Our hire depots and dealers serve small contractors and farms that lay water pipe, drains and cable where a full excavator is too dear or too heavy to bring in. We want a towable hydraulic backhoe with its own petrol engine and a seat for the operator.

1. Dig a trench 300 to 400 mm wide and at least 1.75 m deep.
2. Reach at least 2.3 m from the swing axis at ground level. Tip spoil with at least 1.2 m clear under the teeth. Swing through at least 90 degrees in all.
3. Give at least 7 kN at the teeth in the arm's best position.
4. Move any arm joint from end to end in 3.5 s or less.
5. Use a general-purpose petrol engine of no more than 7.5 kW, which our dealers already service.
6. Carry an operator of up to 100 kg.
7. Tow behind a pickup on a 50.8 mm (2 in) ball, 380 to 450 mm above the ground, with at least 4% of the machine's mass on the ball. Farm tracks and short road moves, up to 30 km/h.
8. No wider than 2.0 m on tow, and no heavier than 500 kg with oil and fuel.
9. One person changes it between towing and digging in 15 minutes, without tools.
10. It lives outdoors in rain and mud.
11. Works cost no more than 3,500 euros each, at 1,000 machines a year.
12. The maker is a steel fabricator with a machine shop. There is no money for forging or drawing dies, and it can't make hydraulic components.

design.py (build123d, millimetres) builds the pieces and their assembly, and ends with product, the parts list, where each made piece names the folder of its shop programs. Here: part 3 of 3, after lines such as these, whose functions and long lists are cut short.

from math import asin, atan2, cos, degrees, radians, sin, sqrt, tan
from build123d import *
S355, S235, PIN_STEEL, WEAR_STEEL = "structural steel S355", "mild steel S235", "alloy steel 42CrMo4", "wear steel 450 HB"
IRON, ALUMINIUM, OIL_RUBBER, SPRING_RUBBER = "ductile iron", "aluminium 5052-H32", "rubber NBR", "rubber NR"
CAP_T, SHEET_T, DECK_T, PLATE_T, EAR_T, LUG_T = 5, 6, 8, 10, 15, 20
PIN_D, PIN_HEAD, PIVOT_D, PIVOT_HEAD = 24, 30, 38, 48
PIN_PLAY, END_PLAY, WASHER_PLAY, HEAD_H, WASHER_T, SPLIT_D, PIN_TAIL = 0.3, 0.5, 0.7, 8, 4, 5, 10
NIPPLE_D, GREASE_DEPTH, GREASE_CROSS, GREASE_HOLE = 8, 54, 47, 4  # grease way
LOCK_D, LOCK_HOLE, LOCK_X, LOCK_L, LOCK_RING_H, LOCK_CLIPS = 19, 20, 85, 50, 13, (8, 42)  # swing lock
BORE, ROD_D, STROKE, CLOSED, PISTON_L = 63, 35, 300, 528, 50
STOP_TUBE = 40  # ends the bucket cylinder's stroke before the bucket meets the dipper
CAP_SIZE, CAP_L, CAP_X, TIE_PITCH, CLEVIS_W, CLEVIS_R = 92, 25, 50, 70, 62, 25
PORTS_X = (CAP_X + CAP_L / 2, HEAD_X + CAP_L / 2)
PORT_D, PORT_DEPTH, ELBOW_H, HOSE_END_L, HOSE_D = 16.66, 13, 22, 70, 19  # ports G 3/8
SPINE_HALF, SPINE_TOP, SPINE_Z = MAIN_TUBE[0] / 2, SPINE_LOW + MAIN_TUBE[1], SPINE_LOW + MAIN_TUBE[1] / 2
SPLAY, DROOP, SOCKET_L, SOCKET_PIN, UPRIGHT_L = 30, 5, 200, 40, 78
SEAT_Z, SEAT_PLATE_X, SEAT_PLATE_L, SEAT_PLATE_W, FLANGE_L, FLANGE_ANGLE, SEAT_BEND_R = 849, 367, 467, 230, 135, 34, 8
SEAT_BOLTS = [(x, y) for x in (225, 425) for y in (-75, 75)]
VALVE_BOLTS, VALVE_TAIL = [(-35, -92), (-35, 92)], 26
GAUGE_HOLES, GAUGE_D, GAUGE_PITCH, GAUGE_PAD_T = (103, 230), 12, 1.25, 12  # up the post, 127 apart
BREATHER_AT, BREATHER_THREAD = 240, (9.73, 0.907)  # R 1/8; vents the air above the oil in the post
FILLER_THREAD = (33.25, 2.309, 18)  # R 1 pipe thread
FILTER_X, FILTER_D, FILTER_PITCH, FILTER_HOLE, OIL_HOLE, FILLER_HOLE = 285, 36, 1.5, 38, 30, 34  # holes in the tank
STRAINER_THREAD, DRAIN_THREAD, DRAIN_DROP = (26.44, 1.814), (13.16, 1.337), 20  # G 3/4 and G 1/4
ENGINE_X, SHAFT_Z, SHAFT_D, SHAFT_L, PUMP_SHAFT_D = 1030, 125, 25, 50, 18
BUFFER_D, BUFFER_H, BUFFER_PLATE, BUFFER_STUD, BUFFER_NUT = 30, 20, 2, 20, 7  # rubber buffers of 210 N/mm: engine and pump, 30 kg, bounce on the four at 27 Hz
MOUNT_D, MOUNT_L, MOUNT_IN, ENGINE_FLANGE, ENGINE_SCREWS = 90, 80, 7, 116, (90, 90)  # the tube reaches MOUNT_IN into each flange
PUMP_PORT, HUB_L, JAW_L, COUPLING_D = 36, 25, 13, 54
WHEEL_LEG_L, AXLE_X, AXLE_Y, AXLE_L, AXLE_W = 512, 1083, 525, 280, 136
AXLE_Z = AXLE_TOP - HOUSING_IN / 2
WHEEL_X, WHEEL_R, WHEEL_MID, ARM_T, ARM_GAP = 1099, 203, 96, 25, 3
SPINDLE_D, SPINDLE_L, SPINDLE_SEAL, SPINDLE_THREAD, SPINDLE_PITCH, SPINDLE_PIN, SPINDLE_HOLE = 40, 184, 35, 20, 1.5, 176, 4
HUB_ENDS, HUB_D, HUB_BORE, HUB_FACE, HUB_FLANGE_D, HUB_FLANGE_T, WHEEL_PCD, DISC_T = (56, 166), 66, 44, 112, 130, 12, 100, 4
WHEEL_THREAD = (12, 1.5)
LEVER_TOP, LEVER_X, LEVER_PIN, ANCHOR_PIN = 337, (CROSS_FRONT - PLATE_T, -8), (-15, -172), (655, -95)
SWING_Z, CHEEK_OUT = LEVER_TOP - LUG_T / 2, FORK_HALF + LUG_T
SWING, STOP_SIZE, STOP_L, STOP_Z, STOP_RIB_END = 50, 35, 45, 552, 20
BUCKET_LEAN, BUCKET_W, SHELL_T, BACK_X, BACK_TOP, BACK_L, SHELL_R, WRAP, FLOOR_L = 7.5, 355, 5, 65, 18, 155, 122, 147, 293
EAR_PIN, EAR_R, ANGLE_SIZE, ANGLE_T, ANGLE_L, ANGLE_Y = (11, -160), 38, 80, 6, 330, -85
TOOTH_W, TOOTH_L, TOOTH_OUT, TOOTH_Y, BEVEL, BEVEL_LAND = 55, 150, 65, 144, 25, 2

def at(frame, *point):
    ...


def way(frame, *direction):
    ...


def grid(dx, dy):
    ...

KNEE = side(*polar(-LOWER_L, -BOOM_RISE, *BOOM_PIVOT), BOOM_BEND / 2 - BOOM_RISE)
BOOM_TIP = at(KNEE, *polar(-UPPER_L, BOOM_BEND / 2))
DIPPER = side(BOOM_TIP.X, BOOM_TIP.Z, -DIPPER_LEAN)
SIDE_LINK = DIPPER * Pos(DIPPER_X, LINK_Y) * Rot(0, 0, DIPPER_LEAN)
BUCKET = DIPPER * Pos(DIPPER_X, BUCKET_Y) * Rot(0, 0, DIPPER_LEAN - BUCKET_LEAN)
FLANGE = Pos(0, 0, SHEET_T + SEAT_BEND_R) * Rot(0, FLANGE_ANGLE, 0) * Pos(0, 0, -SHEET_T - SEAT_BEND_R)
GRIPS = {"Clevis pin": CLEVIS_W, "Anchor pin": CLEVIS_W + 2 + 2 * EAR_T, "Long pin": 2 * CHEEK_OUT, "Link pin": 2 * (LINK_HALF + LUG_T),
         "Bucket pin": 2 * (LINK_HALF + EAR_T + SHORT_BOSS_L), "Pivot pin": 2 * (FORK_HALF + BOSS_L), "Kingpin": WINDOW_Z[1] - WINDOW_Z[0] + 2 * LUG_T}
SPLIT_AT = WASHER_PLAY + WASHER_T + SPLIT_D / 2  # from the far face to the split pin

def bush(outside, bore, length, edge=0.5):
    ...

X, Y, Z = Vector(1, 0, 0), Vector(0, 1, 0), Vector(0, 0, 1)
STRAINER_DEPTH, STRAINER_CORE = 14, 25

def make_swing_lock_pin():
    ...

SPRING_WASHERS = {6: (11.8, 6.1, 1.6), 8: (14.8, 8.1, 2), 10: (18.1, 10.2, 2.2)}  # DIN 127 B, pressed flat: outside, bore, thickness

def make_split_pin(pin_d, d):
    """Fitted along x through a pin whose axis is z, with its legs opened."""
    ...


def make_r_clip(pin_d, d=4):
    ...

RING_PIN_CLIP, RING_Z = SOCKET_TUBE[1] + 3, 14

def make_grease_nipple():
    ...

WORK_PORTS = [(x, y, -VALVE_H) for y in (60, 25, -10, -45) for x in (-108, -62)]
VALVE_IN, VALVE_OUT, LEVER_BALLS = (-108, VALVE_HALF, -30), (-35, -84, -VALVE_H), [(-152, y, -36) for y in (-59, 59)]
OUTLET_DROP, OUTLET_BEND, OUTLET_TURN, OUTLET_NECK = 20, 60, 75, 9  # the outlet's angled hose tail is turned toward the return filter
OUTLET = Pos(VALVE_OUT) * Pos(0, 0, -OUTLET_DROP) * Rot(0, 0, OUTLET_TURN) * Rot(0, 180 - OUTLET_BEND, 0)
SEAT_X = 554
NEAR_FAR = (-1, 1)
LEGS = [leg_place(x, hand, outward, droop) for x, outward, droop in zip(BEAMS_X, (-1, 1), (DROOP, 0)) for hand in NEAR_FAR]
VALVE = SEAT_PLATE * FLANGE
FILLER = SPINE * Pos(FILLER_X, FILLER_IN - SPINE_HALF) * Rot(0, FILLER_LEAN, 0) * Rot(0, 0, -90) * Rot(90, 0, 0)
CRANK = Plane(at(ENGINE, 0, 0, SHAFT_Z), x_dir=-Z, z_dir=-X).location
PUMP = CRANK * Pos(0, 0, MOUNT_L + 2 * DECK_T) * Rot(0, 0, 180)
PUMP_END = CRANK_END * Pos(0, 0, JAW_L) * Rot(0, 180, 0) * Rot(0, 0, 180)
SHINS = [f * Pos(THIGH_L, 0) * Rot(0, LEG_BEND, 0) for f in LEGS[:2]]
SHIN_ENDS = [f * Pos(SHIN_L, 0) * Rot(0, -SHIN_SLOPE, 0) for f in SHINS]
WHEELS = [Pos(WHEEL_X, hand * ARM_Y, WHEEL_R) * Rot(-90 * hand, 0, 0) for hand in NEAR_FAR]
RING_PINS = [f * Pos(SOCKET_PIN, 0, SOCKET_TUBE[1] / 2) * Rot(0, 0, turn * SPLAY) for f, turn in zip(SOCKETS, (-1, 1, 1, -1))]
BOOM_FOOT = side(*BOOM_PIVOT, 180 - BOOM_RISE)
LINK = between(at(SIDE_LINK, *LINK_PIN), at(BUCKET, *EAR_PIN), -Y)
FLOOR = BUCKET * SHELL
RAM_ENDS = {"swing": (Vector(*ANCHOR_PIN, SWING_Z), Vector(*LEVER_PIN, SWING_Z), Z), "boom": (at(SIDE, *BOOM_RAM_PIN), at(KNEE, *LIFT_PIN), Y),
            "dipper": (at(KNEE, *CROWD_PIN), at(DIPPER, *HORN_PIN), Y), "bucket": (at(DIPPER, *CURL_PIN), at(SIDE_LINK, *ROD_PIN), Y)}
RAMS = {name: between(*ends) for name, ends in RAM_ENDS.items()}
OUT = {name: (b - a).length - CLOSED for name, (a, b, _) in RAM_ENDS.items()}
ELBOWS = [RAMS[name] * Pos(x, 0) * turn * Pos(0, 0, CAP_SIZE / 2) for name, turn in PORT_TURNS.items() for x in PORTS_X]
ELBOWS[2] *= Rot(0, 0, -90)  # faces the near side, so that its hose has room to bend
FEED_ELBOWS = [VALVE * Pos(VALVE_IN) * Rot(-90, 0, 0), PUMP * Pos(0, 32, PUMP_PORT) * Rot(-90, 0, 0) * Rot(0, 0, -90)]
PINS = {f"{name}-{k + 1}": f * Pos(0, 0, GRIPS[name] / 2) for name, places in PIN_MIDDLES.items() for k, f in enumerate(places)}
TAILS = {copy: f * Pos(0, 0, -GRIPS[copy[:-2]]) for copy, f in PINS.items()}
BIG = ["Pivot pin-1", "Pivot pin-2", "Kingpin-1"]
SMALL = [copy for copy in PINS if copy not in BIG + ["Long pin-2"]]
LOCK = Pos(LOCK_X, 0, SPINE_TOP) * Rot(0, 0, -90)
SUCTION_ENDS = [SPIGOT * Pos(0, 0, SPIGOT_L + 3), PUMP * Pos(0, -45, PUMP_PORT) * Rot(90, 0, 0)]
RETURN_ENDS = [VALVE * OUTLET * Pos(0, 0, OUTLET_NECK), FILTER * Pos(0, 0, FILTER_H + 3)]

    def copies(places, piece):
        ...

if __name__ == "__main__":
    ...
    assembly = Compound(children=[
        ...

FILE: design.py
        *copies([TAILS[c] * Pos(0, 0, -WASHER_PLAY - WASHER_T) for c in SMALL], bush(44, 25, WASHER_T, 0)),  # Pin washer
        *copies([TAILS[c] * Pos(0, 0, -SPLIT_AT) for c in SMALL], make_split_pin(PIN_D, 4.6)),  # Split pin
        *copies([TAILS[c] * Pos(0, 0, -WASHER_PLAY - WASHER_T) for c in BIG], bush(60, PIVOT_D + 1, WASHER_T, 0)),  # Pivot washer
        *copies([TAILS[c] * Pos(0, 0, -SPLIT_AT) for c in BIG], make_split_pin(PIVOT_D, 4.6)),  # Long split pin
        *copies([PINS[c] * Pos(0, 0, HEAD_H) for c in BIG], make_grease_nipple()),  # Grease nipple
        TAILS["Long pin-2"] * Pos(0, 0, -SPLIT_AT) * make_r_clip(PIN_D),  # Travel clip-1
        LOCK * make_swing_lock_pin(),  # Swing lock pin-1
    ])

    def c(name, *numbers):
        return [f"{name}-{n}" for n in numbers]

    def upto(name, count):
        return c(name, *range(1, count + 1))

    def made(material, finish, *names):
        return {name: {"folder": name.lower().replace(" ", "_"), "material": material, "finish": finish} for name in names}

    def bought(what, material="steel", finish="zinc steel", *threads, **more):
        return {"bought": what, "material": material, "finish": finish, "threads": list(threads), **more}

    def thread(male, d, pitch, start, direction, length):
        return {"male": male, "d": d, "pitch": pitch, "from": Vector(start), "to": Vector(start) + direction * length}

    def port(start, direction, male=False):
        return thread(male, PORT_D, 1.337, start, direction, PORT_DEPTH - male)

    def put(names, direction=None, travel=60, **more):
        step = {"put": [names] if isinstance(names, str) else names, **more}
        return {**step, "from": direction, "travel": travel} if direction else step

    def group(name, *steps):
        return {"group": name, "steps": list(steps)}

    def welds(name, *others):
        return [[name, other, "weld"] for other in others]  # MIG fillets

    def keepers(copy):
        """The washer and split pin of a pin, and its grease nipple."""
        if copy in BIG:
            return [f"{name}-{BIG.index(copy) + 1}" for name in ("Pivot washer", "Long split pin", "Grease nipple")]
        return [f"{name}-{SMALL.index(copy) + 1}" for name in ("Pin washer", "Split pin")]

    def pinned(*names):
        return [part for copy in names for part in (copy, *keepers(copy))]

    def pin_steps(*names, aside=()):
        steps = []
        for copy in names:
            axis, (washer, split_pin, *nipple) = way(PINS[copy], 0, 0, 1), keepers(copy)
            steps += [put(copy, axis, GRIPS[copy[:-2]] + 20), put(washer, path=[-axis * 20, *aside]), put(split_pin, way(PINS[copy], -1, 0, 0), 55), *[put(n, axis, 10) for n in nipple]]
        return steps

    def hinge(name, on, moves, place, axis=-Y, **more):
        return {"name": name, "type": "hinge", "on": on, "moves": moves, "at": place, "axis": axis, **more}

    def pulled(name, on, place, axis, travel, how="loose", **more):
        return {"name": name, "type": "slide", "on": on, "moves": name, "at": place, "axis": axis, "range": [0, travel], how: True, **more}

    def swing_travel(angle):
        return (at(Rot(0, 0, angle), *LEVER_PIN, SWING_Z) - RAM_ENDS["swing"][0]).length - CLOSED - OUT["swing"]

    def bolted(name, d, numbers, direction=None, travel=25, **more):
        return [put(c(part, *numbers), direction, travel, **more) for part in (f"M{d} spring washer", name)]

    def outrigger_steps(k):
        f, n = LEGS[k], k + 1
        return [group(f"outrigger {n}", put(f"Outrigger thigh-{n}"), put(f"Outrigger shin-{n}", way(SHINS[k], 1, 0, 0)), put(f"Outrigger foot-{n}", way(SHIN_ENDS[k], 1, 0, 0))),
                put(f"@outrigger {n}", way(f, 1, 0, 0), SOCKET_L + 10)]

    def wheel_leg_steps(k):
        out, n = Y * NEAR_FAR[k], k + 1
        bolts = range(6 * k + 1, 6 * k + 7)
        return [group(f"axle {n}", put(f"Axle arm-{n}"), put(f"Axle shaft-{n}", -out), put(f"Spindle-{n}", out), put(f"Axle keeper-{n}", -out)),
                group(f"leg {n}", put(f"Wheel leg-{n}"), put(f"Axle plate-{n}", -Z)),
                group(f"hub {n}", put(f"Hub-{n}"), put(c("Bearing cup", 2 * n - 1) + c("Bearing cone", 2 * n - 1), -out), put(f"Hub seal-{n}", -out), put(c("Bearing cup", 2 * n) + c("Bearing cone", 2 * n), out)),
                group(f"wheel leg {n}", put(f"Axle housing-{n}"), put(c("Rubber rod", 4 * k + 1, 4 * k + 3), Z, 70), put(f"@axle {n}", Z, 70), put(c("Rubber rod", 4 * k + 2, 4 * k + 4), Z),
                      put(f"@leg {n}", Z), put(c("Axle bolt", *bolts), -Z, 35), put(c("M10 washer", *bolts), Z, 25), put(c("M10 nut", *bolts), Z, 25),
                      put(f"@hub {n}", out, 135), put(f"Spindle washer-{n}", out), put(f"Slotted nut-{n}", out), put(f"Spindle split pin-{n}", -X), put(f"Hub cap-{n}", out),
                      put([f"Rim-{n}", f"Tyre-{n}"], out, 200), put(c("Wheel bolt", *range(4 * k + 1, 4 * k + 5)), out, 30)),
                put(f"@wheel leg {n}", way(LEGS[k + 2], 1, 0, 0), SOCKET_L + 10)]

    def hose_run(*stations):
        return {"d": HOSE_D, "finish": "black rubber", "through": [list(s) for s in stations]}

    def station(body, frame, point, direction):
        return body, at(frame, *point), way(frame, *direction).normalized()

    def into_elbow(body, frame):
        return station(body, frame, (HOSE_END_L, 0, ELBOW_H), (-1, 0, 0))

    def from_valve(k):
        """A work hose leaves the valve and hangs down over the spine."""
        lane, row = divmod(k, 2)
        return [station("frame", VALVE * Pos(WORK_PORTS[k]), (0, 0, 14 - HOSE_END_L), (0, 0, -1)), ("frame", (150 + 32 * row, WORK_PORTS[k][1] - 28, 712 - 16 * row), (-0.3, -0.6, -1))]

    def to_boom(k, y, height):
        """It loops beside the swing bracket, which is its slack, and climbs over the boom's cylinder."""
        lane, row = divmod(k, 2)
        return [*from_valve(k), ("frame", (100 + 14 * lane + 16 * row, -190 - 16 * lane, 565 - 14 * row), (-0.7, -0.5, -0.6)), ("swing", (10 - 8 * lane, -200 - 16 * lane + 14 * row, 552 - 12 * lane - 16 * row), (-0.8, 0.2, 0.55)),
                station("boom barrel", RAMS["boom"], (120, 20 + 20 * row, -105 - 20 * lane), (1, 0.3, 0.4)), station("boom barrel", RAMS["boom"], (330, height, y), (1, 0.1, 0.15))]

    def to_bucket(k, reach):
        return [*to_boom(k, 28 + 20 * k, 100), station("boom", KNEE, (0, 222, -50 - 20 * k), (-1, 0, 0)), station("dipper barrel", RAMS["dipper"], (480, 50, 50 + 20 * k), (1, 0, 0)),
                station("dipper", DIPPER, (-120, reach, -68), (-1, -0.2, 0)), station("dipper", DIPPER, (-195 - 22 * k, 150, -68), (0, -1, 0))]

    HOSES = [  # DN10 compact wire-braided hoses for 160 bar, from the valve to each end of each cylinder, and from the pump to the valve; drawn without their burst sleeves
        hose_run(*to_bucket(0, 262), into_elbow("bucket barrel", ELBOWS[6])),
        hose_run(*to_bucket(1, 284), station("bucket barrel", RAMS["bucket"], (120, 24, 72), (1, 0, 0)), into_elbow("bucket barrel", ELBOWS[7])),
        hose_run(*to_boom(2, -24, 92), station("boom", KNEE, (45, 228, 8), (-1, 0.05, 0)), into_elbow("dipper barrel", ELBOWS[4])),
        hose_run(*to_boom(3, 4, 108), station("boom", KNEE, (45, 230, -18), (-1, 0.05, 0)), station("dipper barrel", RAMS["dipper"], (70, 70, 27), (1, 0, 0)), into_elbow("dipper barrel", ELBOWS[5])),
        hose_run(*to_boom(4, 0, 0)[:4], ("swing", (-76, -190, 650), (-0.1, 0.4, 1)), into_elbow("boom barrel", ELBOWS[2])),
        hose_run(*to_boom(5, 0, 0)[:5], into_elbow("boom barrel", ELBOWS[3])),
        hose_run(*from_valve(6), ("frame", (112, -165, 500), -Z), station("swing barrel", RAMS["swing"], (440, 96, 0), (-1, 0, 0)), into_elbow("swing barrel", ELBOWS[0])),
        hose_run(*from_valve(7), ("frame", (112, -145, 540), (-0.3, -0.3, -1)), ("frame", (86, -190, 420), (0, -0.4, -1)), into_elbow("swing barrel", ELBOWS[1])),
        hose_run(station("frame", FEED_ELBOWS[1], (HOSE_END_L, 0, ELBOW_H), (1, 0, 0)), ("frame", (560, 85, 750), -X), into_elbow("frame", FEED_ELBOWS[0]))]

    PAINT = "light grey paint"
    DIG_FORCE, CURL_FORCE = 8000, 5800  # at the teeth at 160 bar: the dipper's best, and the bucket's least after friction (14 kN at its best)
    TOOTH_REACH = (at(FLOOR, FLOOR_L + TOOTH_OUT, 0, 0) - BUCKET.position).length
    CYLINDER = "tie-rod hydraulic cylinder 63/35 x 300, clevis ends for 24 mm pins, 180 bar"
    BUCKET_CYLINDER = f"{CYLINDER}, side ports, {STOP_TUBE} mm stop tube"
    ENGINE_NAME = "petrol engine 270 cc, 6.7 kW at 3600 rpm, shaft 25 mm, with stop switch"
    VALVE_NAME = "four-spool hydraulic control valve 40 l/min, two spring-centred joysticks, relief 160 bar"
    PUMP_NAME, COUPLING, WHEEL_NAME = "hydraulic gear pump, group 2, 6 cm3, 21 l/min, 200 bar", "jaw coupling 54 mm, bores 25 and 18", "trailer wheel 16 x 6.50-8, four holes on 100"
    BUFFER = "rubber buffer mount 30 x 20 M8, stud 20 mm and tapped hole"
    BEARING, HITCH_PIN = "taper roller bearing 30205, 25 x 52 x 16.25", "hitch pin 19 x 108 with ring handle"
    BARRELS = {"swing": "Cylinder barrel-1", "boom": "Cylinder barrel-2", "dipper": "Cylinder barrel-3", "bucket": "Side-port barrel-1"}
    RODS = dict(zip(RAMS, [*upto("Cylinder rod", 3), "Stop-tube rod-1"]))
    RAM_ELBOWS = {"swing": c("Hose elbow", 1, 2), "boom": ["Hose elbow-3", "Throttle elbow-1"], "dipper": c("Hose elbow", 4, 5), "bucket": c("Hose elbow", 6, 7)}
    RAM_ON = {"swing": "frame", "boom": "swing", "dipper": "boom", "bucket": "dipper"}
    RAM_RANGE = {"swing": [swing_travel(SWING), swing_travel(-SWING)], "boom": [-OUT["boom"], STROKE - OUT["boom"]], "dipper": [-OUT["dipper"], STROKE - OUT["dipper"]], "bucket": [-OUT["bucket"], STROKE - STOP_TUBE - OUT["bucket"]]}
    RAM_AFTER = {"swing": {"after": {"lock clip": 55, "swing lock": 45}}, "boom": {"after": {"travel clip": 45, "travel pin": 165}}}
    RAM_PINS = {"swing barrel": [], "swing rod": ["Clevis pin-1"], "boom barrel": [], "boom rod": ["Clevis pin-2"], "dipper barrel": ["Clevis pin-3"], "dipper rod": ["Clevis pin-4"], "bucket barrel": ["Clevis pin-5"], "bucket rod": []}
    SPOOLS = ("lever 1.lean", "lever 1.tilt", "lever 2.tilt", "lever 2.lean")  # of swing, boom, dipper and bucket
    WORK_CYCLE = [  # the four cylinders: reach out, lower, draw in, fill, lift, swing, dump
        (0, 0, -220, -190), (0, 115, -220, -190), (0, 105, -160, -100), (0, 100, -110, 25), (0, 10, -110, 25), (-95, 10, -110, 25), (-95, 10, -200, -200)]
    BODIES = {
        "frame": ["Spine-1"],  # with the four legs, which for towing slide out after their clips and ring pins and change sockets
        "swing": [*upto("Swing cheek", 2), "Lower cross plate-1", "Upper cross plate-1", "Swing web-1", "Swing lever-1", *upto("Pivot boss", 2), *upto("Short boss", 2), *pinned("Kingpin-1", "Pivot pin-1", "Long pin-1")],
        "boom": ["Lower boom tube-1", "Upper boom tube-1", *upto("Knee plate", 2), "Boom lug-1", *upto("Boom sleeve", 2)],
        "dipper": ["Dipper tube-1", *upto("Dipper cheek", 2), "Dipper cap-1", "Horn-1", *c("Pivot boss", 3, 4), *upto("Link sleeve", 2), *pinned("Pivot pin-2")],
        "side links": [*upto("Side link", 2), *upto("Link boss", 2), *pinned(*upto("Link pin", 3))],
        "link": ["Link web-1", *c("Link sleeve", 3, 4)],
        "bucket": ["Bucket shell-1", *upto("Bucket side", 2), "Bucket angle-1", *upto("Bucket ear", 2), *upto("Tooth", 2), "Wear strip-1", *c("Short boss", 3, 4, 5, 6), *pinned(*upto("Bucket pin", 2))],
        **{f"{name} barrel": [BARRELS[name], *RAM_ELBOWS[name], *pinned(*RAM_PINS[f"{name} barrel"])] for name in RAMS},
        **{f"{name} rod": [RODS[name], *pinned(*RAM_PINS[f"{name} rod"])] for name in RAMS},
        **{f"wheel {n}": [*[f"{name}-{n}" for name in ("Hub", "Hub seal", "Hub cap", "Rim", "Tyre")], *c("Bearing cup", 2 * n - 1, 2 * n), *c("Wheel bolt", *range(4 * n - 3, 4 * n + 1))] for n in (1, 2)},
        **{f"axle {n}": [*[f"{name}-{n}" for name in ("Axle shaft", "Axle arm", "Axle keeper", "Spindle", "Spindle washer", "Slotted nut", "Spindle split pin")], *c("Bearing cone", 2 * n - 1, 2 * n)] for n in (1, 2)},
        **{f"lever {n}": [f"Valve lever-{n}"] for n in (1, 2)},
        **{f"ring {n}": [f"Pin ring-{n}"] for n in range(1, 5)},
        "drive": ["Engine shaft-1", "Engine key-1", "Engine hub-1", "Spider-1", "Pump hub-1", "Pump key-1", "Pump shaft-1", *upto("Set screw", 2)],
        "travel pin": ["Long pin-2"], "travel clip": ["Travel clip-1"], "swing lock": ["Swing lock pin-1", "R-clip-5"], "lock clip": ["Lock clip-1"]}

    product = {
        "name": "Towable backhoe",
        "yearly": 1000,
        "pieces": {
            **made(S355, PAINT, "Spine", "Spine cap", "Kingpin sleeve", "Doubler", "Bulkhead", "Swing stop", "Stop rib", "Lock ring", "Filter boss", "Gauge pad", "Cross beam", "Front socket", "Socket", "Upright socket",
                   "Gusset", "Foot plate", "Seat post", "Seat web", "Sump", "Sump cap",
                   "Sump ring", "Suction flange", "Suction spigot", "Engine deck", "Tongue", "Crush sleeve", "Handle", "Anchor plate", "Anchor post", "Anchor lug", "Engine flange", "Mount tube", "Pump flange",
                   "Outrigger thigh", "Outrigger shin", "Wheel leg", "Axle plate", "Axle shaft", "Axle arm", "Axle keeper", "Spindle", "Swing cheek", "Lower cross plate", "Upper cross plate", "Swing web", "Pivot boss",
                   "Short boss", "Lower boom tube", "Upper boom tube", "Knee plate", "Boom lug", "Boom sleeve", "Dipper tube", "Dipper cheek", "Dipper cap", "Horn", "Link sleeve", "Side link", "Link boss",
                   "Link web", "Bucket shell", "Bucket side", "Bucket angle", "Bucket ear"),
            **made(S235, PAINT, "Seat plate", "Filler pipe", "Skid", "Outrigger foot", "Axle housing"),
            **made(ALUMINIUM, "aluminium", "Near tread", "Far tread"),
            **made(WEAR_STEEL, PAINT, "Tooth", "Wear strip", "Swing lever"),
            **made(IRON, PAINT, "Hub"),
            **made(OIL_RUBBER, "black rubber", "Gasket"),
            **made(SPRING_RUBBER, "black rubber", "Rubber rod"),
            **made(PIN_STEEL, "zinc steel", *GRIPS, "Swing lock pin"),
            **{name: {"bought": size} for name, size in {
                "Rivet": "RIVET 4x8", "Flange bolt": "ISO4017 M6x20", "M8 bolt": "ISO4017 M8x20", "Valve bolt": "ISO4017 M10x20", "Axle bolt": "ISO4017 M10x30",
                "Engine bolt": "ISO4017 M8x25", "Coupler bolt": "ISO4017 M12x80", "Chain bolt": "ISO4017 M12x120", "Set screw": "ISO4026 M6x10",  # the set screws go in with thread lock
                "M8 nut": "ISO7040 M8", "M10 nut": "ISO7040 M10", "M12 nut": "ISO7040 M12",
                "M8 washer": "ISO7089 M8", "M10 washer": "ISO7089 M10", "M12 washer": "ISO7089 M12", "Spindle washer": "ISO7089 M20", "Pin washer": "ISO7089 M24"}.items()},
            **{f"M{d} spring washer": bought(f"spring lock washer M{d}, DIN 127 B, {bore} x {outside} x {t}", "spring steel") for d, (outside, bore, t) in SPRING_WASHERS.items()},
            "Anchor bolt": bought("hexagon bolt ISO4014 M12 x 65, class 10.9", "steel 10.9", "zinc steel", thread(True, 12, 1.75, (0, 0, -35), -Z, 30)),
            "Wheel bolt": bought("wheel bolt M12 x 1.5 x 16, 60 degree cone seat, class 10.9", "steel 10.9", "zinc steel", thread(True, *WHEEL_THREAD, (0, 0, -3), -Z, DISC_T + HUB_FLANGE_T - 3)),
            "Pivot washer": bought("plain washer 39 x 60 x 4"),
            "Chain spacer": bought("spacer sleeve 13 x 24 x 18"),
            "Split pin": bought("opened split pin ISO1234 5 x 40, in 24 mm pin, zinc-plated steel", "mild steel", set=True),
            "Long split pin": bought("opened split pin ISO1234 5 x 50, in 38 mm pin, zinc-plated steel", "mild steel", set=True),
            "Spindle split pin": bought("opened split pin ISO1234 4 x 36, in slotted nut, zinc-plated steel", "mild steel", set=True),
            "R-clip": bought("spring clip, 4 mm wire, for a 19 mm pin", "spring steel", flexible=True),
            "Travel clip": bought("spring clip, 4 mm wire, for a 24 mm pin", "spring steel", flexible=True),
            "Lock clip": bought("spring clip, 4 mm wire, for a 30 mm pin", "spring steel", flexible=True),
            "Ring pin": bought(HITCH_PIN),
            "Pin ring": bought(HITCH_PIN),

            "Grease nipple": bought("straight grease nipple, M8 x 1", "steel", "zinc steel", thread(True, NIPPLE_D, 1, (0, 0, 0), -Z, 5.5)),
            "Slotted nut": bought("slotted nut DIN935 M20 x 1.5", "steel", "zinc steel", thread(False, SPINDLE_THREAD, SPINDLE_PITCH, (0, 0, 0), Z, 22)),  # sets the bearings' play; the split pin locks it
            "Cylinder barrel": bought(CYLINDER, "steel", PAINT, *[port((x, CAP_SIZE / 2, 0), -Y) for x in PORTS_X], grams=7800),
            "Side-port barrel": bought(BUCKET_CYLINDER, "steel", PAINT, *[port((x, 0, CAP_SIZE / 2), -Z) for x in PORTS_X], grams=7800),
            "Cylinder rod": bought(CYLINDER, "steel, hard chromed", "chrome", grams=4900),
            "Stop-tube rod": bought(BUCKET_CYLINDER, "steel, hard chromed", "chrome", grams=5100),
            "Hose end": bought("hydraulic hose end DN10 with swivel nut and sealed G 3/8 adapter", "steel", "zinc steel", port((0, 0, 0), -Z, True)),
            "Hose elbow": bought("hydraulic hose end DN10 with swivel nut and sealed adjustable G 3/8 elbow", "steel", "zinc steel", port((0, 0, 0), -Z, True)),
            "Throttle elbow": bought("hydraulic hose end DN10 with sealed adjustable G 3/8 elbow and one-way restrictor", "steel", "zinc steel", port((0, 0, 0), -Z, True)),  # brakes the boom on its way down
            "Valve": bought(VALVE_NAME, "cast iron", "dark grey paint", *[port(p, Z) for p in WORK_PORTS], port(VALVE_IN, -Y), *[thread(False, 10, 1.5, (*p, 0), -Z, 18) for p in VALVE_BOLTS],
                            thread(False, 10, 1.5, at(FLANGE.inverse(), VALVE_TAIL, 0, 0), way(FLANGE.inverse(), 0, 0, -1), 18), grams=8500),
            "Valve lever": bought(VALVE_NAME, "steel", "blackened steel", grams=320),
            "Warning plate": bought("printed aluminium plate 210 x 50 x 1: lift the arm before a full swing", "aluminium", "aluminium"),
            "Return filter": bought("tank-top return filter 25 l/min, M36 x 1.5 with seal, barb 19", "aluminium", "aluminium", thread(True, FILTER_D, FILTER_PITCH, (0, 0, 0), -Z, EAR_T - 1), grams=300),
            "Strainer": bought("suction strainer 25 l/min, G 3/4", "stainless steel", "steel", thread(True, *STRAINER_THREAD, (0, 0, 0), Z, STRAINER_DEPTH - 4), grams=150),

            "Drain plug": bought("screw plug G 1/4 with sealing ring", "steel", "zinc steel", thread(True, *DRAIN_THREAD, (0, 0, 0), -Z, PLATE_T)),
            "Breather": bought("sintered tank breather R 1/8", "brass", "brass", thread(True, *BREATHER_THREAD, (0, 0, 0), -Z, 6)),
            "Filler cap": bought("breather cap Rp 1", "steel", "zinc steel", thread(False, *FILLER_THREAD[:2], (0, 0, 0), -Z, 14)),
            "Sight gauge": bought("oil sight gauge, 127 between bolts, with seals", "aluminium", "aluminium", grams=150),
            "Gauge bolt": bought("hollow bolt M12 x 1.25 x 30", "steel", "zinc steel", thread(True, GAUGE_D, GAUGE_PITCH, (0, 0, -14), -Z, 16)),
            "Suction hose": bought("oil suction hose 25 mm bore", "rubber NBR", "black rubber", flexible=True),
            "Return hose": bought("oil return hose 19 mm bore", "rubber NBR", "black rubber", flexible=True),
            "Suction clamp": bought("worm-drive hose clip 25 to 40"),
            "Return clamp": bought("worm-drive hose clip 20 to 32"),
            "Buffer stud": bought(BUFFER, "zinc steel", "zinc steel", thread(True, 8, 1.25, (0, 0, 0), -Z, BUFFER_STUD), grams=18.4),
            "Buffer rubber": bought(BUFFER, "rubber, 55 shore a", "black rubber", grams=12.7, flexible=True),
            "Buffer nut": bought(BUFFER, "zinc steel", "zinc steel", thread(False, 8, 1.25, (0, 0, BUFFER_H), -Z, BUFFER_NUT), grams=13.2),
            "Engine": bought(ENGINE_NAME, "cast aluminium", "aluminium", *[thread(False, 8, 1.25, (0, y, SHAFT_Z + z), X, 20) for y, z in grid(*ENGINE_SCREWS)], grams=20000),
            "Fuel tank": bought(ENGINE_NAME, "steel", PAINT, grams=1800),
            "Silencer": bought(ENGINE_NAME, "pressed steel", "dark grey paint", grams=1900),
            "Air cleaner": bought(ENGINE_NAME, "PP", "dark grey plastic", grams=900),
            "Engine shaft": bought(ENGINE_NAME, "forged steel", "steel", grams=400),
            "Engine key": bought("parallel key DIN6885 A 8 x 7 x 22, steel C45", "steel C45", "bright steel"),
            "Pump key": bought("parallel key DIN6885 A 6 x 6 x 22, steel C45", "steel C45", "bright steel"),
            "Engine hub": bought(COUPLING, "steel", "blackened steel", thread(False, 6, 1, (0, COUPLING_D / 2, -HUB_L / 2), -Y, (COUPLING_D - SHAFT_D) / 2 - 3)),
            "Pump hub": bought(COUPLING, "steel", "blackened steel", thread(False, 6, 1, (0, COUPLING_D / 2, -HUB_L / 2), -Y, (COUPLING_D - PUMP_SHAFT_D) / 2 - 3)),
            "Spider": bought(COUPLING, "rubber NBR", "black rubber"),
            "Pump": bought(PUMP_NAME, "aluminium", "aluminium", port((0, 32, PUMP_PORT), -Y), grams=2200),
            "Pump shaft": bought(PUMP_NAME, "hardened steel", "steel"),
            "Seat": bought("operator's seat, vinyl and foam on a steel pan", "vinyl on steel", "dark grey plastic", *[thread(False, 8, 1.25, (SEAT_PLATE_X + x - SEAT_X, y, 0), Z, 18) for x, y in SEAT_BOLTS], grams=4000),
            "Coupler": bought("trailer coupler for a 2 in ball, 50 mm channel", grams=1600),
            "Chain": bought("safety chain 5 mm with hook"),
            "Rim": bought(WHEEL_NAME, "steel", PAINT, grams=2800),
            "Tyre": bought(WHEEL_NAME, "rubber", "black rubber", grams=3500),
            "Bearing cup": bought(BEARING, "bearing steel 100Cr6", "ground steel", grams=50),
            "Bearing cone": bought(BEARING, "bearing steel 100Cr6", "ground steel", grams=100),
            "Hub seal": bought("rotary shaft seal 35 x 52 x 7, type A, nbr", "rubber", "black rubber"),
            "Hub cap": bought("grease cap with ribbed skirt for a 52 mm hub")},
        "bodies": BODIES,
        "joins": [
            *welds("Spine-1", "Kingpin sleeve-1", *upto("Spine cap", 2), *upto("Swing stop", 2), *upto("Stop rib", 2), "Lock ring-1", "Filter boss-1", "Anchor plate-2", "Sump-1", *upto("Cross beam", 2), *upto("Gusset", 2), *upto("Foot plate", 2),
                   "Seat post-1", "Seat web-1", "Filler pipe-1", "Engine deck-1", "Tongue-1", "Doubler-1", "Bulkhead-1"),
            *welds("Doubler-1", "Kingpin sleeve-1", "Cross beam-1"), *welds("Swing web-1", *upto("Swing cheek", 2), "Lower cross plate-1", "Upper cross plate-1", "Swing lever-1"),
            *welds("Cross beam-1", *upto("Front socket", 2), *upto("Gusset", 2), *upto("Foot plate", 2)), *welds("Cross beam-2", *upto("Socket", 2), *upto("Foot plate", 2)),
            *welds("Seat plate-1", "Seat post-1", "Seat web-1"), *welds("Seat post-1", "Seat web-1", "Gauge pad-1"), *welds("Sump-1", "Sump cap-1", "Sump ring-1"), *welds("Suction flange-1", "Suction spigot-1"),
            *welds("Tongue-1", "Handle-1", "Skid-1", *upto("Crush sleeve", 3)), *welds("Anchor post-1", "Anchor plate-1", "Spine cap-3", *upto("Anchor lug", 2)), *welds("Mount tube-1", "Engine flange-1", "Pump flange-1"),
            *welds("Lower boom tube-1", "Upper boom tube-1", "Boom sleeve-1", "Boom lug-1", *upto("Knee plate", 2)), *welds("Upper boom tube-1", "Boom sleeve-2", "Boom lug-1", *upto("Knee plate", 2)),
            *welds("Dipper tube-1", "Dipper cap-1", "Horn-1", *upto("Dipper cheek", 2), *upto("Link sleeve", 2)), *welds("Dipper cap-1", "Horn-1"), *welds("Link web-1", *c("Link sleeve", 3, 4)),
            *welds("Bucket shell-1", "Bucket angle-1", *upto("Bucket side", 2), *upto("Bucket ear", 2), *upto("Tooth", 2), "Wear strip-1"),
            *[join for n in (1, 2) for join in (
                *welds(f"Stop rib-{n}", f"Swing stop-{n}", f"Gusset-{n}"), *welds(f"Tooth-{n}", "Wear strip-1"),
                *welds(f"Front socket-{n}", f"Upright socket-{n}"), *welds(f"Outrigger shin-{n}", f"Outrigger thigh-{n}", f"Outrigger foot-{n}"), *welds(f"Wheel leg-{n}", f"Axle plate-{n}"),
                *welds(f"Axle arm-{n}", f"Axle shaft-{n}", f"Spindle-{n}"), *welds(f"Axle shaft-{n}", f"Axle keeper-{n}"),
                *welds(f"Swing cheek-{n}", "Lower cross plate-1", "Upper cross plate-1", "Swing lever-1", f"Pivot boss-{n}", f"Short boss-{n}"),
                *welds(f"Dipper cheek-{n}", f"Pivot boss-{n + 2}"), *welds(f"Side link-{n}", f"Link boss-{n}"), *welds(f"Bucket ear-{n}", "Bucket angle-1", *c("Short boss", n + 2, n + 4)),
                *[[f"Hub-{n}", part, "press"] for part in (f"Hub seal-{n}", f"Hub cap-{n}", *c("Bearing cup", 2 * n - 1, 2 * n))],
                [f"Suction clamp-{n}", "Suction hose-1", "clamp"], [f"Return clamp-{n}", "Return hose-1", "clamp"])],
            *[[f"Rivet-{k + 1}", part, "stake"] for k in range(8) for part in (("Near tread-1", "Far tread-1")[k // 4], f"Foot plate-{k // 4 + 1}")],
            *[[name, barb, "clamp"] for name, barbs in (("Suction hose-1", ("Suction spigot-1", "Pump-1")), ("Return hose-1", ("Valve-1", "Return filter-1"))) for barb in barbs]],
        "joints": [
            hinge("swing", "frame", "swing", (0, 0, SPINE_Z), Z),
            hinge("boom", "swing", "boom", BOOM_FOOT.position),
            hinge("dipper", "boom", "dipper", BOOM_TIP),
            hinge("side links", "dipper", "side links", SIDE_LINK.position),
            hinge("link", "side links", "link", LINK.position),
            hinge("bucket", "dipper", "bucket", BUCKET.position),
            *[hinge(f"{name} barrel", RAM_ON[name], f"{name} barrel", a, axis) for name, (a, _, axis) in RAM_ENDS.items()],
            *[{"name": f"{name} cylinder", "type": "slide", "on": f"{name} barrel", "moves": f"{name} rod", "at": b, "axis": (b - a).normalized(), "range": RAM_RANGE[name],
               "holds_by": [BARRELS[name], RODS[name]], **RAM_AFTER.get(name, {})} for name, (a, b, _) in RAM_ENDS.items()],  # what holds them is the oil behind the valve's closed ports
            *[hinge(f"axle {n}", "frame", f"axle {n}", (AXLE_X, hand * AXLE_Y, AXLE_Z), range=[-10, 15], holds_by=[f"Axle shaft-{n}", f"Rubber rod-{4 * n}"])
              for n, hand in enumerate(NEAR_FAR, 1)],  # sprung by all four rods, which stiffen toward the ends
            *[hinge(f"wheel {k + 1}", f"axle {k + 1}", f"wheel {k + 1}", at(f, 0, 0, WHEEL_MID), Y) for k, f in enumerate(WHEELS)],
            *[{"name": f"lever {k + 1}", "type": "ball", "on": "frame", "moves": f"lever {k + 1}", "at": at(VALVE, *p), "axis": Z, "range": {"tilt": [-14, 14], "lean": [-14, 14], "turn": [-3, 3]},
               "holds_by": ["Valve-1", f"Valve lever-{k + 1}"]} for k, p in enumerate(LEVER_BALLS)],  # cross joints that the spools' springs centre; they turn only by their play
            *[hinge(f"ring {n}", "frame", f"ring {n}", at(f, 0, 0, RING_Z), way(f, 1, 0, 0), slack=True) for n, f in enumerate(RING_PINS, 1)],
            hinge("drive", "frame", "drive", CRANK.position, X),  # 3600 rpm; it works the cylinders through the oil and the valve
            pulled("lock clip", "frame", at(LOCK, 0, 0, LOCK_CLIPS[0]), Y, 55, "comes_out"),
            pulled("swing lock", "frame", LOCK.position, Z, 45, after={"lock clip": 55}),
            pulled("travel clip", "swing", TAILS["Long pin-2"].position, -X, 45),
            pulled("travel pin", "swing", PINS["Long pin-2"].position, -Y, 165, after={"travel clip": 45})],
        "loops": [*[{"between": [f"{name} rod", "side links" if name == "bucket" else name], "at": b, "axis": axis} for name, (_, b, axis) in RAM_ENDS.items()],
                  {"between": ["link", "bucket"], "at": at(BUCKET, *EAR_PIN), "axis": Y}],
        "stops": [*[{"joint": "swing cylinder", "at": end, "between": [f"Swing cheek-{n}", f"Swing stop-{n}"]} for n, end in zip((1, 2), RAM_RANGE["swing"])],
                  *[{"joint": f"{name} cylinder", "at": end, "between": [RODS[name], BARRELS[name]]} for name in ("boom", "dipper", "bucket") for end in RAM_RANGE[name]]],
        "bends": [["Travel clip-1", "Long pin-2"], ["Lock clip-1", "Lock ring-1"], ["Lock clip-1", "Swing lock pin-1"], *[[f"Rubber rod-{k + 1}", f"Axle shaft-{k // 4 + 1}"] for k in range(8)]],
        "cables": HOSES,
        "order": [
            put("Spine-1"), put("Bulkhead-1", -X, 90), put("Kingpin sleeve-1", Z, 150), put("Spine cap-1", -X), put("Doubler-1", -Z), put("Spine cap-2", X), put("Swing stop-1", -Y), put("Swing stop-2", Y),
            put("Stop rib-1", -Y), put("Stop rib-2", Y), put(["Lock ring-1", "Filter boss-1"], Z), put("Anchor plate-2", -Z),
            group("sump", put("Sump-1"), put("Sump cap-1", Y), put("Sump ring-1", -Y)), put("@sump", -Z, 80),
            put(upto("Cross beam", 2), -Z), *[put([f"Front socket-{n}", f"Socket-{n}"], Y * hand) for n, hand in enumerate(NEAR_FAR, 1)], put(upto("Upright socket", 2), Z),
            put("Gusset-1", -Y), put("Gusset-2", Y), put(upto("Foot plate", 2), Z, 130),
            put("Seat post-1", Z), put("Gauge pad-1", -Y), put("Seat web-1", X), put("Seat plate-1", Z), put("Filler pipe-1", -Y), put("Engine deck-1", Z),
            group("tongue", put("Tongue-1"), put(upto("Crush sleeve", 3), -Y), put("Handle-1", -Y, 210), put("Skid-1", -Z)), put("@tongue", -Z),
            put(["Near tread-1", "Far tread-1"], Z, 20), put(upto("Rivet", 8), Z, 20),
            group("suction", put("Suction flange-1"), put("Suction spigot-1", -Y), put("Strainer-1", Y)), put("Gasket-1", -Y), put("@suction", -Y, 110), *bolted("Flange bolt", 6, range(1, 7), -Y),
            put(["Drain plug-1", "Breather-1"], Y, 20), put("Filler cap-1", way(FILLER, 0, 1, 0), 20), put("Sight gauge-1", -Y), put(upto("Gauge bolt", 2), -Y, 35),
            group("anchor", put("Anchor post-1"), put("Anchor plate-1", Z), put("Spine cap-3", -Z), put(upto("Anchor lug", 2), -Y)), put("@anchor", -Z),
            put(c("Anchor bolt", 1, 3), path=[Z * 66, -Y * 400]), put(c("Anchor bolt", 2, 4), path=[Z * 66, Y * 400]),
            *[step for name in ("M12 washer", "M12 nut") for step in (put(f"{name}-4", path=[-Z * 25, -Y * 400]), put(c(name, 5, 6, 7), -Z, 250))],
            group("mount", put("Mount tube-1"), put("Engine flange-1", X), put("Pump flange-1", -X)),
            group("pump", put(["Pump-1", "Pump shaft-1"]), put("Pump key-1", way(PUMP_END, 0, 1, 0), 10), put("Pump hub-1", X, 30), put("Set screw-2", way(PUMP_END, 0, 1, 0), 20), put("Hose elbow-9", Y, 15)),
            group("engine", put(["Engine-1", "Fuel tank-1", "Silencer-1", "Air cleaner-1", "Engine shaft-1"]), put("Engine key-1", way(CRANK, 0, 1, 0), 10), put("Engine hub-1", -X, 30),
                  put("Set screw-1", way(CRANK, 0, 1, 0), 20), put("Spider-1", -X, 20), put("@mount", -X, 100), *bolted("M8 bolt", 8, [1, 3], path=[-X * 25, Y * 300]),
                  *bolted("M8 bolt", 8, [2, 4], path=[-X * 25, -Y * 300]), put("@pump", -X, 70), *bolted("M8 bolt", 8, range(5, 9), -X)),
            *[put([f"Buffer {part}-{n}" for part in ("stud", "rubber", "nut")], Z, 25) for n in range(1, 5)], put(upto("M8 washer", 4), -Z, 25), put(upto("M8 nut", 4), -Z, 25),
            put("@engine", path=[Z * 5, X * 600]),
            *[put(names, path=[Z * 26, Y * hand * 300]) for n, hand in enumerate(NEAR_FAR, 1) for names in (c("M8 spring washer", n + 12, n + 14), c("Engine bolt", n, n + 2))],
            *[step for k in (0, 1) for step in (*wheel_leg_steps(k), *outrigger_steps(k))],
            *[step for n, f in enumerate(RING_PINS, 1) for step in (put([f"Ring pin-{n}", f"Pin ring-{n}"], way(f, 0, 0, 1), 115), put(f"R-clip-{n}", way(f, -1, 0, 0), 45))],
            group("bracket", put("Swing cheek-2"), put("Pivot boss-2", Y), put("Short boss-2", -Y), put("Lower cross plate-1", -Y), put("Upper cross plate-1", -Y), put("Swing web-1", -Y),
                  group("near cheek", put("Swing cheek-1"), put("Pivot boss-1", -Y), put("Short boss-1", Y)), put("@near cheek", -Y), put("Swing lever-1", -Z)),
            put("@bracket", -X, 170), *pin_steps("Kingpin-1", aside=[X * 60, -Z * 200]),
            group("boom", put("Lower boom tube-1"), put("Upper boom tube-1", way(KNEE, -1, 0, 0)), put(upto("Boom sleeve", 2), -Y, 100), put("Knee plate-1", -Y), put("Knee plate-2", Y), put("Boom lug-1", way(KNEE, 0, 1, 0))),
            put("@boom", way(BOOM_FOOT, 1, 0, 0), 250), *pin_steps("Pivot pin-1"),
            group("dipper", put("Dipper tube-1"), put("Dipper cap-1", way(DIPPER, 0, 1, 0)), put("Horn-1", way(DIPPER, -1, 1, 0).normalized()), put(upto("Link sleeve", 2), -Y, 120),
                  put("Dipper cheek-1", -Y), put("Dipper cheek-2", Y), put("Pivot boss-3", -Y), put("Pivot boss-4", Y)),
            put("@dipper", -X, 150), *pin_steps("Pivot pin-2"),
            group("bucket", put("Bucket shell-1"), put("Bucket side-1", -Y), put("Bucket side-2", Y), put("Bucket angle-1", way(BUCKET, -1, 0, 0)), put(upto("Bucket ear", 2), way(BUCKET, -1, 0, 0), 90),
                  put(c("Short boss", 3, 5), -Y), put(c("Short boss", 4, 6), Y), put(upto("Tooth", 2), way(FLOOR, 0, -1, 0)), put("Wear strip-1", way(FLOOR, 0, -1, 0))),
            put("@bucket", way(DIPPER, 0, -1, 0), 100), *pin_steps("Bucket pin-1"),
            group("link", put("Link web-1"), put(c("Link sleeve", 3, 4), -Y, 80)), put("@link", -X, 80), *pin_steps("Bucket pin-2"),
            *[step for n, hand in ((1, -1), (2, 1)) for step in (group(f"side link {n}", put(f"Side link-{n}"), put(f"Link boss-{n}", Y * -hand)), put(f"@side link {n}", Y * hand))],
            *pin_steps("Link pin-1", "Link pin-3"),
            *[step for k, (name, ends) in enumerate({"swing": ("Anchor pin-1", "Clevis pin-1"), "boom": ("Long pin-1", "Clevis pin-2"), "dipper": ("Clevis pin-3", "Clevis pin-4"), "bucket": ("Clevis pin-5", "Link pin-2")}.items())
              for step in (put([BARRELS[name], RODS[name]], way(RAMS[name], 0, 1, 0), 100), *pin_steps(*ends), put(RAM_ELBOWS[name], way(ELBOWS[2 * k], 0, 0, 1), 15))],
            put("Long pin-2", -Y, 165), put("Travel clip-1", -X, 45), put("Swing lock pin-1", Z, 45), put("R-clip-5", Y, 45), put("Lock clip-1", Y, 55),
            group("valve", put(["Valve-1", *upto("Valve lever", 2)]), put(upto("Hose end", 8), way(VALVE, 0, 0, -1), 15), put("Hose elbow-8", Y, 15)),
            put("@valve", -Z, 25), *bolted("Valve bolt", 10, [1], Z), put("Warning plate-1", way(VALVE, 0, 0, 1)), *bolted("Valve bolt", 10, [2, 3], way(VALVE, 0, 0, 1)),
            put("Return filter-1", path=[Z * 88, Y * 400]),  # it is changed the same way, under the valve, with only its hose off
            put("Seat-1", Z), *bolted("M8 bolt", 8, [9, 11], path=[-Z * 25, -Y * 500]), *bolted("M8 bolt", 8, [10, 12], path=[-Z * 25, Y * 500]),
            *[put(f"Suction clamp-{n}", path=[way(f, 0, 0, 30), -Y * 60]) for n, f in enumerate(SUCTION_ENDS, 1)],
            *[put(f"Return clamp-{n}", path=[way(f, 0, 0, 30), aside * 60]) for n, f, aside in zip((1, 2), RETURN_ENDS, (-Z, -Y))],
            put("Suction hose-1", in_place="threaded"), put("Return hose-1", in_place="threaded"),  # bent by hand and pushed on through their open clips
            put("Coupler-1", Z, 70), put(upto("Coupler bolt", 2), -Y, 85),

            group("chain bolt", put("Chain bolt-1"), put("M12 washer-8", Y, 125), put("Chain-1", Y, 125), put("Chain spacer-1", Y, 125)), put("@chain bolt", -Y, 100),
            put("Chain spacer-2", Y), put("Chain-2", Y), put(upto("M12 washer", 3), Y, 30), put(upto("M12 nut", 3), Y, 30)],
        "show": [{"move": {"travel clip": 45, "lock clip": 55}, "seconds": 0.3}, {"move": {"travel pin": 165, "swing lock": 45}, "seconds": 0.3},
                 *[{"move": {**{f"{name} cylinder": b for name, b in zip(RAMS, end)}, **{spool: max(-7, min(7, (b - a) / 10)) for spool, a, b in zip(SPOOLS, start, end)}, "drive": 360 * k}, "seconds": 0.8}
                   for k, (start, end) in enumerate(zip([(0, 0, 0, 0), *WORK_CYCLE], WORK_CYCLE), 1)]],
        "carries": [{"on": ["Seat-1"], "newtons": 1000}],
        "seat": "Seat-1",
        "digs": [copy for body in ("bucket", "link", "side links", "dipper", "boom", "bucket barrel", "bucket rod", "dipper barrel", "dipper rod", "boom rod") for copy in BODIES[body]],
        "spec": {"grams": 410000,
                 "work": [{"drive": "bucket cylinder", "by": "fluid", "out": "bucket", "travel": 120, "newtons": CURL_FORCE * TOOTH_REACH, "rated": 49900},
                          {"drive": "swing cylinder", "by": "fluid", "out": "swing", "travel": 90, "newtons": 2000000, "rated": 49900}],
                 "loads": [*[{"in": name, "bar": 160} for name in BARRELS.values()], {"on": "Tooth-1", "newtons": DIG_FORCE, "way": way(FLOOR, -1, 0, 0)}, {"on": "Handle-1", "newtons": 600, "way": Z}],
                 "flows": [{"of": "oil", "bar": 0, "in": at(VALVE * OUTLET, 0, 0, OUTLET_NECK), "out": at(PUMP, 0, -50, PUMP_PORT), "bore": 12}]}}
